**Background**

Queen breeders move day-old bee larvae by hand from worker cells into queen cups. The larva is easily hurt and must travel with its drop of royal jelly still under it. We need a pencil-like grafting tool with a push-button release and a covered tip. It will be sold in packs and carried in a pocket between hives.

**Goals**

- Enter a worker cell 5.2 mm across to a depth of at least 12 mm, and unload inside a queen cup of 8 mm bore.
- Pass under the larva along the curved cell floor, and straighten again afterwards.
- Set down larva and jelly together, without trapping or rolling the larva, in one press of a finger. The press should need no more than 2.5 N, and the tool must reset itself.
- Be held and worked in one wet hand.
- Come apart for cleaning without tools. The part that touches the larva wears first and must be replaceable.

**Constraints**

- 300,000 tools a year.
- With its tip covered: at most 130 mm long, 8 mm across and 3 g.
- The tip cover must not touch the working end. It should pull off with 2 to 10 N.
- A 10 N press at the end of the button's travel must do no damage.
- All materials must stand warm water and alcohol without rusting or swelling.
- The maker is a plastics moulder with a small cutting and machining shop. Its dies cut only plain, untapered stock, and its grinder can put only one straight bevel on a piece.

## Design

**Getting under the larva, and letting go of it**

The cell sets the working end. It has to be well under 5.2 mm across for 12 mm, and its tip has to follow a floor that I take as curved to half the cell's width, 2.6 mm. The rest of the tool must fit within 8 mm and 3 g.

A plain hook or spoon would reach the larva, but the user would have to float or scrape it off. The brief wants one press, so something must move. I could draw the carrier back from under the larva past a fixed stop, but then a forward press has to become a backward pull, which means a reversing link inside a slim barrel. I choose the opposite: a fixed, flexible tongue and a pusher that slides along it. Button and pusher then move together, one to one, on one axis.

The tongue stands 25 mm out of the grip. At rest the pusher stops 6 mm short of its tip, which leaves room for a larva and its jelly. The stroke is therefore 6 mm, and it ends flush with the tip.

**A tongue that curls at one end and stays straight at the other**

Bending strain is half the thickness over the radius. At 0.06 mm thick it is 0.03/2.6, about 1.2%, which PET film takes elastically. Stainless strip of that thickness would need some 2,300 MPa (200,000 x 0.0115) and would stay bent. At 0.5 mm, PET would see almost 10%.

So I use 0.5 mm PET, 2.6 mm wide. It keeps full thickness for the first 12 mm, tapers over 8 mm, and ends in 5 mm at 0.06 mm. One straight bevel from the 12 mm point to the tip would still be 0.23 mm thick 5 mm from the end, and would strain about 4% there. The taper must be milled. The blanks are die-cut from film, then thinned ten at a time on a porous vacuum nest. At an estimated 0.4 minutes per ten, that is 200 hours a year. It asks for one flat face and a plain outline. Moulding is out, because the tip is too thin to fill.

The root is a 5 mm wedge in a 6 mm slot, squeezed by 0.05 mm. Its 2.5-degree taper locks by friction, and it can still be pulled out for renewal.

**Keeping the pusher on the tongue**

Two straight parts side by side would leave a gap somewhere along the stroke. I lean the tongue 2.5 degrees toward the axis and give the pusher a raised lip at its nose. The lip lifts the tongue by 0.53 mm at rest and 0.79 mm at full stroke, so the tongue's own spring closes the gap.

The rod has 0.15 mm of play in a 14 mm guide, and 0.04 mm more upward because of its flat. At full stroke the nose can drop 0.075 + 0.19/14 x 25, or about 0.41 mm, which is less than the lift. The guide has no draft: half a degree would add 0.24 mm to the bore at one end. A key, 0.8 mm wide in a 0.9 mm keyway, stops the blade from turning freely.

The rod is one PP moulding, 93.8 mm long, with a 2 mm shank and a 3 mm half-round blade. A flat along the shank passes under the tongue's root. The rod lies in the mould's parting plane and is gated at the tail, with the wiping face clear of the parting line. The nose is 0.7 mm thick, because a feather edge would not fill reliably.

**Stacking the barrel**

The 3 mm blade cannot pass the 2.15 mm guide, and neither can a finger-sized button. Rod and button must be two pieces, joined after the rod is in. I put the joint at the dry end. Two fingers on the button's stem carry 0.25 mm barbs that click into a groove in the rod, and they pull off again for cleaning.

The grip is PP, 6 mm across and 44 mm between shoulders. In aluminium it alone would weigh 1.13 cm³ x 2.7, or 3.1 g, over the whole allowance. Twelve rows of sixteen low round dots give wet fingers a hold. The mould parts along the axis through two rows, and a core pin draws out of each end. Dots in the rows next to the parting are undercut by about 0.1 mm, which PP strips over.

I could extend the grip back to cover the spring, but its slender bore pin would then stand on another 25 mm of core and move more under the melt. A separate PP housing, 29.5 mm long, presses onto the rear spigot with 0.1 mm interference and three small beads. It is drawn off a tapered core from the mouth, so its narrow end, 3.96 mm, guides the 3.7 mm button stem.

The return spring is coiled from 304 stainless wire: 0.3 mm thick, 3.4 mm outside, twelve open turns, 21 mm free. Its rate is 70,000 x 0.3⁴/(8 x 3.1³ x 12), about 0.2 N/mm. Fitted at 17.6 mm it gives 0.7 N, and at 11.6 mm 1.9 N. Six turns would double the rate and, from the same 0.7 N, reach about 3 N, over the limit.

The blade's shoulder on the grip's front face is the rear stop. The button's head on the housing is the forward stop, so a hard press goes through the housing into the grip and misses the tongue.

The cap is PP on a tapered core, fed at the nose. Two pads in its mouth click into a shallow groove on the front spigot, and four ribs between them steady it.

**Putting it together**

1. Press the tongue's root into the grip until tight, holding it by both faces of its thick part.
2. Feed the rod in from the front, tail first, flat toward the tongue.
3. Slide the spring over the tail and press on the housing.
4. Hold the blade by its edges, which stand 0.2 mm proud of the tongue each side, and push the button on until it clicks.
5. Try the stroke, then fit the cap.

**Check against the brief**

- **Cell and cup:** met. The working end is 25 mm long and under 3.6 mm across, for a 5.2 mm cell and an 8 mm cup.
- **Following the floor:** met on strain: 1.2% is about 54 MPa, about half of PET film's yield. Behaviour under live larvae is to be tested.
- **Larva and jelly off together:** to be tested. The lip's nose is rounded, so at the tongue's edges it sits about 0.07 mm low even when square. Key and rod play allow 5 degrees of roll, which can open about 0.2 mm at one edge. If jelly stays behind there, keyway and guide must be tightened. A tip that sticks to a dry cup can also bow off the lip until it slips.
- **Full wiping:** flush as drawn. In a loose slot the tongue can seat up to 1 mm deeper, and the lip then overruns the tip by that much. Pushed in too lightly, the tongue can stand about 1 mm further out, and that much of its tip is not wiped. The root needs a depth stop, and root and slot need closer thickness limits so that the wedge still grips there; the model has neither yet.
- **Press and reset:** met, 1.9 N at full stroke against 2.5 N, and 0.7 N left at rest. The tongue's drag is under 0.05 N.
- **One wet hand:** the dots and end button provide for it; to be tested.
- **Cleaning:** the button pulls off, then spring and rod slide out. I estimate 20 to 30 N for the button, to be tested.
- **Replaceable tongue:** provided for; the pull-out force is to be tested.
- **Size and mass:** met. Length is 32.5 + 44 + 29.5 + 6 + 2.8 = 114.8 mm, against 130 mm, and width 6.5 mm over the dots. About 2.3 cm³ of PP at 0.9 g/cm³, plus 0.1 g of spring and tongue, makes 2.2 g.
- **Cap clearance:** met with the cap seated and the button at rest, 3 mm beyond the tip and about 0.4 mm beside tongue and blade. If the button is pressed in the pocket, the rod's play leaves only about 0.1 mm. Once off the spigot, a cap drawn askew can touch them. This stays open: the cap needs a wider bore and a longer guide.
- **Cap pull:** estimated at 5 to 7.5 N at drawn sizes, but about 2 to 12 N across moulding scatter. Missed at the tight extreme. Before release, the spigot's diameter and the gaps across the cap's pads and across its ribs, which have only 0.02 mm of play, must be held to closer moulding limits, set by pull tests on the first mouldings, since a looser fit alone would drop the other extreme below 2 N. The model doesn't have these limits yet; it holds only the drawn sizes.
- **10 N press:** met at the stop. The smallest bearing ring is 3.5 mm², so it sees 2.9 MPa, where PP yields at about 30 MPa. If the blade is blocked short of the stop, the slim rod bows against bore and spring; that case is to be tested.
- **Water and alcohol:** met. PP and PET take up under 1% of water and resist alcohol, and 304 rusts in neither.
- **300,000 a year:** not shown. Milling film to 0.06 mm has to be proved, and the moulds' cavities and cycles worked out.

The wall beside the tongue's slot is thin, about 0.4 mm. It keeps the front spigot inside the cap, but its strength against the wedge must be worked out before release.

design.py (build123d, millimetres) builds the pieces and their assembly, and ends with product, the parts list, where each made piece names the folder of its shop programs. Its other words: bodies: what moves as one, the first standing still; joins: how the copies of a body hold; joints: a tree, each at 0 in the pose drawn; holds_by: the pair that keeps a setting, or hand, or load; flexible: thin and springy; stops: copies that meet at the end of a range; springs: their two ends; order: each copy with the way it comes from, and how far; show: about six seconds of the product at work; stands: false if it is held, hung or bolted down; comes_out: pulls right out; bends: pressed aside as the other moves; yearly: how many are made in a year; spec: the ratings, loads, sizes and flows of such a product.

FILE: design.py
"""Queen-rearing grafting tool: a fixed tongue lifts the larva, a sprung pusher wipes it off."""
from math import cos, radians, tan

from build123d import *


# The tool lies along x with its tip toward -x; the grip's front shoulder is x = 0.
BARREL_D = 6
STROKE = 6
CAP_OFF = 42  # how far the cap is drawn to bare the tip
DRAFT_ANGLE = 0.5
DRAFT = tan(radians(DRAFT_ANGLE))
PRESS = 0.1  # interference of the tight fits as seated
PLAY, KEY_PLAY = 0.15, 0.1  # of the rod in its guide and of its key in the keyway
LEAD_IN = 0.2  # chamfers and root radii at the fits
BEAD_H = 0.3

# Grip
GRIP_L = 44
FRONT_SPIGOT_D, FRONT_SPIGOT_L = 4.4, 3.5
REAR_SPIGOT_D, REAR_SPIGOT_L = 4.5, 4.5
REAR_CONE_L, REAR_END_D = 1, 4.2  # the cone ends wide, to leave a rim round the spring's recess
RINGS, RING_AT, RING_PITCH = 3, 2, 0.9  # grooves that the housing's beads snap into
RING_L, RING_DEPTH = 0.7, 0.15
DOT_D, DOT_H = 0.8, 0.25
DOT_R = (DOT_D**2 / 4 + DOT_H**2) / (2 * DOT_H)  # each dot is the cap of a ball
DOT_CIRCLE_R = BARREL_D / 2 + DOT_H - DOT_R
DOT_ROWS, DOTS_IN_ROW, DOT_PITCH = 12, 16, 2.6
DOT_TURN = 180 / DOT_ROWS  # the first row, from the level
GUIDE_L = 14  # front part of the bore, parallel so that the blade stays square
SLOT_L, SLOT_W = 6, 2.2  # the tongue's slot and its width at the floor
NECK_W = 1.6  # opening between the bore and the tongue's slot
CUP_L = 0.6  # recess that centres the spring

TONGUE_L, TONGUE_T = 25, 0.5
TONGUE_Z, TONGUE_LEAN = 0.7, 2.5  # its underside at the spigot's face; degrees toward the axis
TONGUE_W, TIP_R = 2.6, 1.2
STIFF_L = 12  # at full thickness, so that it presses on the pusher's lip
TIP_L, TIP_T = 5, 0.06  # the thin end, which curls along a cell's floor
ROOT_L = 5  # self-locking wedge, which draws tight short of the slot's floor and pulls out for renewal
LEAN = tan(radians(TONGUE_LEAN))
ROOT_RISE = ROOT_L * LEAN

# Push rod
BLADE_W, BLADE_L = 3, TONGUE_L - STROKE  # it wipes to the tongue's tip
ROD_D, ROD_FLAT = 2, 0.6  # the flat lets the whole shank pass under the tongue's root
FACE_Z, LIP_Z, LIP_L = 0.1, 0.4, 2  # the blade's face is hollow, and rises to the wiping lip
NOSE_T, NOSE_R, BACK_TAPER_L, BACK_TAPER_R = 0.7, 1, 5, 15
KEY_W, KEY_H, KEY_L = 0.8, 1.5, 10  # rib that keeps the blade square to the tongue
TAIL_L, TAIL_D = 0.8, 1.3  # cone that spreads the button's fingers

# Spring
SPRING_D, WIRE_D, COILS = 3.4, 0.3, 12
SPRING_FREE = 21
SPRING_PLAY = 0.1  # in the grip's recess
SEAT_D = SPRING_D + SPRING_PLAY

# Housing
HOUSING_L, HOUSING_EDGE = 29.5, 0.5
PAD_W, PAD_L, PAD_H, PAD_TURN = 1.5, 1.5, 0.1, 25  # the gate's pad at the mouth; degrees above the level

# Button
STEM_D, STEM_L = 3.7, 14
HEAD_D, HEAD_L, CROWN_D, CROWN_H = 6, 2.8, 5.8, 0.8
HEAD_EDGE, CROWN_EDGE = 0.3, 1
SOCKET_L, SOCKET_PLAY = 6, 0.1  # a slip fit, its play taken off the rod's tail; its floor backs the rod
OVERTRAVEL = 0.2  # between the rod's tail and that floor, so that the barbs always drop in
SCAR_R = 0.5  # cone in the socket's floor, clear of the rod's gate scar
SLIT_W, SLIT_L = 0.8, 3.5  # parts the stem's end into two fingers
BARB_H, BARB_RAMP, BARB_LAND, BARB_BACK = 0.25, 2, 0.3, 0.12  # their catch in the rod's groove
PILOT_W, PILOT_H = 2.3, 2.6  # keeps the spring on its seat; oval, so that the fingers can spread in the coil
PILOT_L, PILOT_TAPER = 1, 0.15

# Cap
CAP_L = 32.5
CAP_NOSE_L, CAP_NOSE_D, CAP_NOSE_R, CAP_EDGE = 3.5, 3.8, 8, 0.5
PIP_D, PIP_H = 0.9, 0.2
CAP_WALL = 0.8
MOUTH_D, MOUTH_L = 4.6, 8  # the bore steps out to a thinner wall, which springs over the spigot
RIB_W, RIB_PLAY = 0.5, 0.02  # four ribs steady it on the spigot
DETENT_AT, DETENT_L, DETENT_W, DETENT_GAP = 1.7, 2.4, 2, 4.25  # two pads in the mouth
DETENT_DEPTH, DETENT_DRAW = 0.1, 0.2  # their groove in the spigot, set back to draw the cap home

# Places
AXIS_Z = DOT_CIRCLE_R * cos(radians(DOT_TURN)) + DOT_R
GRIP_FRONT, GRIP_REAR = -FRONT_SPIGOT_L, GRIP_L + REAR_SPIGOT_L
BUTTON_X = GRIP_L + HOUSING_L + STROKE - STEM_L
SPRING_X = GRIP_REAR - CUP_L
SPRING_L = BUTTON_X - SPRING_X
GROOVE_AT = BUTTON_X - GRIP_FRONT
SHANK_L = GROOVE_AT + SOCKET_L - OVERTRAVEL


def make_grip():
    r, front, rear = BARREL_D / 2, FRONT_SPIGOT_D / 2, REAR_SPIGOT_D / 2
    with BuildPart() as grip:
        with BuildSketch() as outline:
            Polygon((GRIP_FRONT, 0), (GRIP_REAR, 0), (GRIP_REAR, REAR_END_D / 2), (GRIP_REAR - REAR_CONE_L, rear),
                    (GRIP_L, rear), (GRIP_L, r), (0, r), (0, front), (GRIP_FRONT, front), align=None)
            corners = (GRIP_FRONT, front), (0, front), (GRIP_L, rear)
            fillet([outline.vertices().sort_by_distance(corner)[0] for corner in corners], LEAD_IN)
            with Locations((GRIP_L + RING_AT, rear - RING_DEPTH + BEAD_H)), GridLocations(RING_PITCH, 0, RINGS, 1):
                Ellipse(RING_L / 2, BEAD_H, mode=Mode.SUBTRACT)
            with Locations((DETENT_DRAW - DETENT_AT, front - DETENT_DEPTH + BEAD_H)):
                Ellipse(DETENT_L / 2, BEAD_H, mode=Mode.SUBTRACT)
        revolve(axis=Axis.X)
        # Bore: the rod's guide in front, wider toward the spring's recess
        guide, cup, guide_end = (ROD_D + PLAY) / 2, SEAT_D / 2, GRIP_FRONT + GUIDE_L
        with BuildSketch():
            Polygon((GRIP_FRONT, 0), (GRIP_REAR, 0), (GRIP_REAR, cup), (SPRING_X, cup),
                    (SPRING_X, guide + (SPRING_X - guide_end) * DRAFT), (guide_end, guide), (GRIP_FRONT, guide), align=None)
        revolve(axis=Axis.X, mode=Mode.SUBTRACT)
        # Keyway under the bore
        with BuildSketch(Plane.YZ.offset(GRIP_FRONT)):
            Rectangle(KEY_W + KEY_PLAY, KEY_H + KEY_PLAY, align=(Align.CENTER, Align.MAX))
        extrude(amount=KEY_L + 2 * LEAD_IN, mode=Mode.SUBTRACT)
        # Wedge slot for the tongue: a level roof over two rising ledges
        roof = TONGUE_Z + TONGUE_T - PRESS / 2
        with BuildSketch(Plane.XZ), Locations((GRIP_FRONT, 0)):
            Polygon((0, TONGUE_Z), (SLOT_L, TONGUE_Z + SLOT_L * LEAN), (SLOT_L, roof), (0, roof), align=None)
        wedge = extrude(amount=TONGUE_W, both=True, mode=Mode.PRIVATE)
        with BuildSketch(), Locations((GRIP_FRONT, 0)):
            Polygon(*tongue_outline(SLOT_L), align=None)
        add(extrude(amount=BARREL_D, mode=Mode.PRIVATE) & wedge, mode=Mode.SUBTRACT)
        with Locations((GRIP_FRONT, 0, 0)):
            Box(SLOT_L, NECK_W, roof, align=(Align.MIN, Align.CENTER, Align.MIN), mode=Mode.SUBTRACT)
        # Dots, each row half a pitch off its neighbours
        rows = [Rot(X=DOT_TURN + 360 * k / DOT_ROWS) * Pos(GRIP_L / 2 + (-1) ** k * DOT_PITCH / 4, DOT_CIRCLE_R) for k in range(DOT_ROWS)]
        with Locations(rows), GridLocations(DOT_PITCH, 0, DOTS_IN_ROW, 1):
            Sphere(DOT_R, rotation=(0, 0, -90))
    return grip.part


def tongue_outline(root=ROOT_L):
    """The blank's corners, round from the tip along one edge and back along the other."""
    edge = [(-TONGUE_L, TONGUE_W / 2), (0, TONGUE_W / 2), (root, (TONGUE_W - (TONGUE_W - SLOT_W) * root / SLOT_L) / 2)]
    return [(x, -y) for x, y in edge] + edge[::-1]


def make_tongue():
    """Origin: on its flat wiping face, where it leaves the grip."""
    with BuildPart() as tongue:
        with BuildSketch() as blank:
            Polygon(*tongue_outline(), align=None)
            fillet(blank.vertices().group_by(Axis.X)[0], TIP_R)
        extrude(amount=TONGUE_T)
        # The back is thinned toward the tip and toward the root
        with BuildSketch(Plane.XZ):
            Polygon((-TONGUE_L, 0), (ROOT_L, 0), (ROOT_L, TONGUE_T - ROOT_RISE), (0, TONGUE_T), (-STIFF_L, TONGUE_T),
                    (TIP_L - TONGUE_L, TIP_T), (-TONGUE_L, TIP_T), align=None)
        extrude(amount=TONGUE_W, both=True, mode=Mode.INTERSECT)
    return tongue.part


def barb_outline():
    """Half section of the button's barb and of the rod's groove: a long lead-in and a steep back."""
    crest = ROD_D / 2 - BARB_H
    return [(-BARB_LAND - 1.5 * BARB_RAMP, crest + 1.5 * BARB_H), (-BARB_LAND, crest), (0, crest), (1.5 * BARB_BACK, crest + 1.5 * BARB_H)]


def make_push_rod():
    """Origin: on the axis at the blade's shoulder, which is the plunger's rear stop."""
    r, shank, tail = BLADE_W / 2, ROD_D / 2, (ROD_D - SOCKET_PLAY) / 2
    with BuildPart() as rod:
        with BuildSketch() as outline:
            Polygon((-BLADE_L, 0), (SHANK_L, 0), (SHANK_L, TAIL_D / 2), (SHANK_L - TAIL_L, tail),
                    (GROOVE_AT + SLIT_L, tail), (GROOVE_AT, shank), (0, shank), (0, r), (-BLADE_L, r), align=None)
            fillet(outline.vertices().sort_by_distance((-BLADE_L, r))[0], NOSE_R)
            with Locations((GROOVE_AT, 0)):
                Polygon(*barb_outline(), align=None, mode=Mode.SUBTRACT)
        revolve(axis=Axis.X)
        # Key
        with BuildSketch(Plane.YZ):
            Rectangle(KEY_W, KEY_H, align=(Align.CENTER, Align.MAX))
        extrude(amount=KEY_L)
        # Lip, face and flat; the slope between them clears the leaning tongue at full stroke
        with BuildSketch(Plane.XZ):
            Polygon((-BLADE_L, LIP_Z), (LIP_L - BLADE_L, FACE_Z), (STROKE - (ROD_FLAT - FACE_Z) / LEAN, FACE_Z),
                    (STROKE, ROD_FLAT), (SHANK_L, ROD_FLAT), (SHANK_L, BLADE_W), (-BLADE_L, BLADE_W), align=None)
        extrude(amount=BLADE_W, both=True, mode=Mode.SUBTRACT)
        # The blade's back sweeps up to a thin nose
        with BuildSketch(Plane.XZ):
            with BuildLine():
                heel, nose = (BACK_TAPER_L - BLADE_L, -r), (-BLADE_L, LIP_Z - NOSE_T)
                RadiusArc(heel, nose, BACK_TAPER_R)
                Polyline(nose, (-BLADE_L, -2 * r), (heel[0], -2 * r), heel)
            make_face()
        extrude(amount=BLADE_W, both=True, mode=Mode.SUBTRACT)
    return rod.part


def make_spring():
    # The room that the coils take as fitted
    with BuildPart() as spring:
        with BuildSketch():
            Circle(SPRING_D / 2)
            Circle(SPRING_D / 2 - WIRE_D, mode=Mode.SUBTRACT)
        extrude(amount=SPRING_L)
    return spring.part


def make_housing():
    """Origin: on the axis at its mouth. The narrow end of the bore guides the button."""
    r, seat = BARREL_D / 2, (REAR_SPIGOT_D - PRESS) / 2
    with BuildPart() as housing:
        with BuildSketch() as wall:
            Polygon((0, seat + LEAD_IN), (LEAD_IN, seat), (REAR_SPIGOT_L, seat),
                    (HOUSING_L, seat - (HOUSING_L - REAR_SPIGOT_L) * DRAFT), (HOUSING_L, r - HOUSING_L * DRAFT), (0, r), align=None)
            fillet(wall.vertices().group_by(Axis.X)[-1].sort_by(Axis.Y)[-1], HOUSING_EDGE)
            with Locations((RING_AT, REAR_SPIGOT_D / 2 - RING_DEPTH + BEAD_H)), GridLocations(RING_PITCH, 0, RINGS, 1):
                Ellipse(RING_L / 2, BEAD_H)
        revolve(axis=Axis.X)
        with BuildSketch(Plane.XZ.offset(r + PAD_H)) as pad:
            Rectangle(PAD_L, PAD_W, align=(Align.MIN, Align.CENTER))
            fillet(pad.vertices().group_by(Axis.X)[-1], PAD_W / 3)
        extrude(amount=-4 * PAD_H)
    return housing.part


def make_button():
    """Origin: on the axis at the stem's end, which seats the spring."""
    under, rim = (STEM_L, HEAD_D / 2), (STEM_L + HEAD_L - CROWN_H, CROWN_D / 2)
    socket = ROD_D / 2
    with BuildPart() as button:
        with BuildSketch() as outline:
            with BuildLine():
                Polyline((STEM_L + HEAD_L, 0), (0, 0), (0, SEAT_D / 2), (SLIT_L, STEM_D / 2), (STEM_L, STEM_D / 2), under, rim)
                TangentArc((STEM_L + HEAD_L, 0), rim, tangent=(0, 1))
            make_face()
            fillet(outline.vertices().sort_by_distance(rim)[0], CROWN_EDGE)
            fillet(outline.vertices().sort_by_distance(under)[0], HEAD_EDGE)
        revolve(axis=Axis.X)
        # Pilot for the spring
        for x, less in (0, 0), (-PILOT_L, PILOT_TAPER):
            with BuildSketch(Plane.YZ.offset(x)):
                Ellipse((PILOT_W - less) / 2, (PILOT_H - less) / 2)
        loft()
        # Socket for the rod's tail, with a barb that drops into its groove
        with BuildSketch():
            Polygon((-PILOT_L, 0), (SOCKET_L + SCAR_R, 0), (SOCKET_L, SCAR_R), (SOCKET_L, socket), (-PILOT_L, socket), align=None)
            Polygon(*barb_outline(), align=None, mode=Mode.SUBTRACT)
        revolve(axis=Axis.X, mode=Mode.SUBTRACT)
        # The barb fades toward the slit, so that the fingers spread by no more than its height
        with BuildSketch(Plane.YZ):
            Ellipse(ROD_D / 2 - BARB_H, socket)
        extrude(amount=PILOT_L, both=True, mode=Mode.SUBTRACT)
        # A flat in the socket keeps both fingers on the rod's round sides
        with Locations((SOCKET_L, 0, ROD_FLAT + SOCKET_PLAY / 2)):
            Box(SOCKET_L - SLIT_L, ROD_D, ROD_D / 2 - ROD_FLAT, align=(Align.MAX, Align.CENTER, Align.MIN))
        with BuildSketch():
            SlotOverall(2 * SLIT_L, SLIT_W)
        extrude(amount=STEM_D, both=True, mode=Mode.SUBTRACT)
    return button.part


def make_cap():
    """Origin: on the axis at its mouth."""
    r, bore = BARREL_D / 2, BARREL_D / 2 - CAP_WALL
    end, neck = PIP_H - CAP_L, CAP_NOSE_L - CAP_L
    nose, floor = (end, CAP_NOSE_D / 2), (end + CAP_WALL, CAP_NOSE_D / 2 - CAP_EDGE)
    outer_neck, inner_neck = (neck, r + neck * DRAFT), (neck, bore + neck * DRAFT)
    mouth, rib = MOUTH_D / 2, (FRONT_SPIGOT_D + RIB_PLAY) / 2
    with BuildPart() as cap:
        with BuildSketch() as wall:
            with BuildLine():
                Polyline(inner_neck, (-MOUTH_L, bore - MOUTH_L * DRAFT), (-MOUTH_L, mouth - MOUTH_L * DRAFT), (0, mouth), (0, r), outer_neck)
                RadiusArc(outer_neck, nose, -CAP_NOSE_R)
                Polyline(nose, (end, PIP_D / 2), (-CAP_L, PIP_D / 2), (-CAP_L, 0), (end + CAP_WALL, 0), floor)
                RadiusArc(floor, inner_neck, CAP_NOSE_R - CAP_WALL)
            make_face()
            fillet(wall.vertices().sort_by_distance(nose)[0], CAP_EDGE)
        revolve(axis=Axis.X)
        # The mouth springs oval as its two pads ride over the spigot
        with BuildSketch(Plane.XZ), Locations((-DETENT_AT, 0)), GridLocations(0, DETENT_GAP + 2 * BEAD_H, 1, 2):
            Ellipse(DETENT_L / 2, BEAD_H)
        extrude(amount=DETENT_W / 2, both=True)
        # The ribs stand where the oval wall neither rises nor sinks
        with BuildSketch(*[Plane.XY.rotated((45 + 90 * k, 0, 0)) for k in range(4)]):
            Polygon((0, mouth), (-MOUTH_L, mouth), (-MOUTH_L, rib), (-2 * LEAD_IN, rib), align=None)
        extrude(amount=RIB_W / 2, both=True)
    return cap.part


if __name__ == "__main__":
    assembly = Compound(children=[
        Location((0, 0, AXIS_Z)) * make_grip(),  # Grip-1
        Location((GRIP_FRONT, 0, AXIS_Z + TONGUE_Z), (0, -TONGUE_LEAN, 0)) * make_tongue(),  # Tongue-1
        Location((GRIP_FRONT, 0, AXIS_Z)) * make_push_rod(),  # Push rod-1
        Location((SPRING_X, 0, AXIS_Z), (0, 90, 0)) * make_spring(),  # Spring-1
        Location((GRIP_L, 0, AXIS_Z), (-PAD_TURN, 0, 0)) * make_housing(),  # Housing-1
        Location((BUTTON_X, 0, AXIS_Z)) * make_button(),  # Button-1
        Location((0, 0, AXIS_Z)) * make_cap(),  # Cap-1
    ])

product = {
    "name": "Grafting tool",
    "yearly": 300000,
    "pieces": {
        "Grip": {"folder": "grip", "material": "PP", "finish": "#d0241a plastic"},
        "Tongue": {"folder": "tongue", "material": "PET", "finish": "#5a554e plastic", "flexible": True},
        "Push rod": {"folder": "push_rod", "material": "PP", "finish": "#ece8dc plastic"},
        "Spring": {"folder": "spring", "material": "stainless steel 304", "finish": "stainless steel"},
        "Housing": {"folder": "housing", "material": "PP", "finish": "frosted clear"},
        "Button": {"folder": "button", "material": "PP", "finish": "#d0241a plastic"},
        "Cap": {"folder": "cap", "material": "PP", "finish": "frosted clear"},
    },
    "bodies": {"handle": ["Grip-1", "Tongue-1", "Housing-1"], "plunger": ["Push rod-1", "Button-1"], "cap": ["Cap-1"]},
    # The tongue is wedged, the housing's press fit has beads, and the button clicks on and pulls off by hand.
    "joins": [["Tongue-1", "Grip-1", "press"], ["Housing-1", "Grip-1", "press"], ["Button-1", "Push rod-1", "snap"]],
    "joints": [
        # The cap can also be turned on its spigot
        {"name": "uncap", "type": "slide", "on": "handle", "moves": "cap", "at": [0, 0, AXIS_Z], "axis": [-1, 0, 0], "range": [0, CAP_OFF], "comes_out": True, "holds_by": ["Cap-1", "Grip-1"]},
        {"name": "push", "type": "slide", "on": "handle", "moves": "plunger", "at": [0, 0, AXIS_Z], "axis": [-1, 0, 0], "range": [0, STROKE]},
    ],
    "stops": [
        {"joint": "uncap", "at": 0, "between": ["Cap-1", "Grip-1"]},
        {"joint": "push", "at": 0, "between": ["Push rod-1", "Grip-1"]},
        {"joint": "push", "at": STROKE, "between": ["Button-1", "Housing-1"]},
    ],
    # The tongue is drawn straight, as made; in place the pusher's lip bends it up by 0.5 to 0.8
    "bends": [["Tongue-1", "Push rod-1"]],
    "springs": [{"copy": "Spring-1", "from": ["handle", [SPRING_X, 0, AXIS_Z]], "to": ["plunger", [BUTTON_X, 0, AXIS_Z]]}],
    "order": [
        {"put": ["Grip-1"]},
        {"put": ["Tongue-1"], "from": [-1, 0, 0], "travel": 10},  # held by both faces of its thick part, and pressed until it is tight
        {"put": ["Push rod-1"], "from": [-1, 0, 0], "travel": 105},  # its flat lifts the tongue as it passes
        {"put": ["Spring-1"], "from": [1, 0, 0], "travel": 35},
        {"put": ["Housing-1"], "from": [1, 0, 0], "travel": 35},
        {"put": ["Button-1"], "from": [1, 0, 0], "travel": 20},  # with the blade held by its edges, which stand clear of the tongue
        {"put": ["Cap-1"], "from": [-1, 0, 0], "travel": 35},
    ],
    "stands": False,  # it is held like a pencil
    "spec": {
        "size": [115, 6.5, 6.5],  # nominal
        "grams": 2.5,  # nominal
        # Button and pusher are one body, so drive and output are the same joint.
        "work": [{"drive": "push", "by": "finger", "out": "push", "travel": STROKE, "newtons": 0.1}],
        "loads": [{"joint": "push", "newtons": 10}],
    },
    "show": [
        {"move": {"uncap": CAP_OFF}, "seconds": 1.4},
        {"move": {"push": STROKE}, "seconds": 1},
        {"move": {"push": 0}, "seconds": 0.6},
        {"move": {"push": STROKE}, "seconds": 1},
        {"move": {"push": 0}, "seconds": 0.6},
        {"move": {"uncap": 0}, "seconds": 1.4},
    ],
}
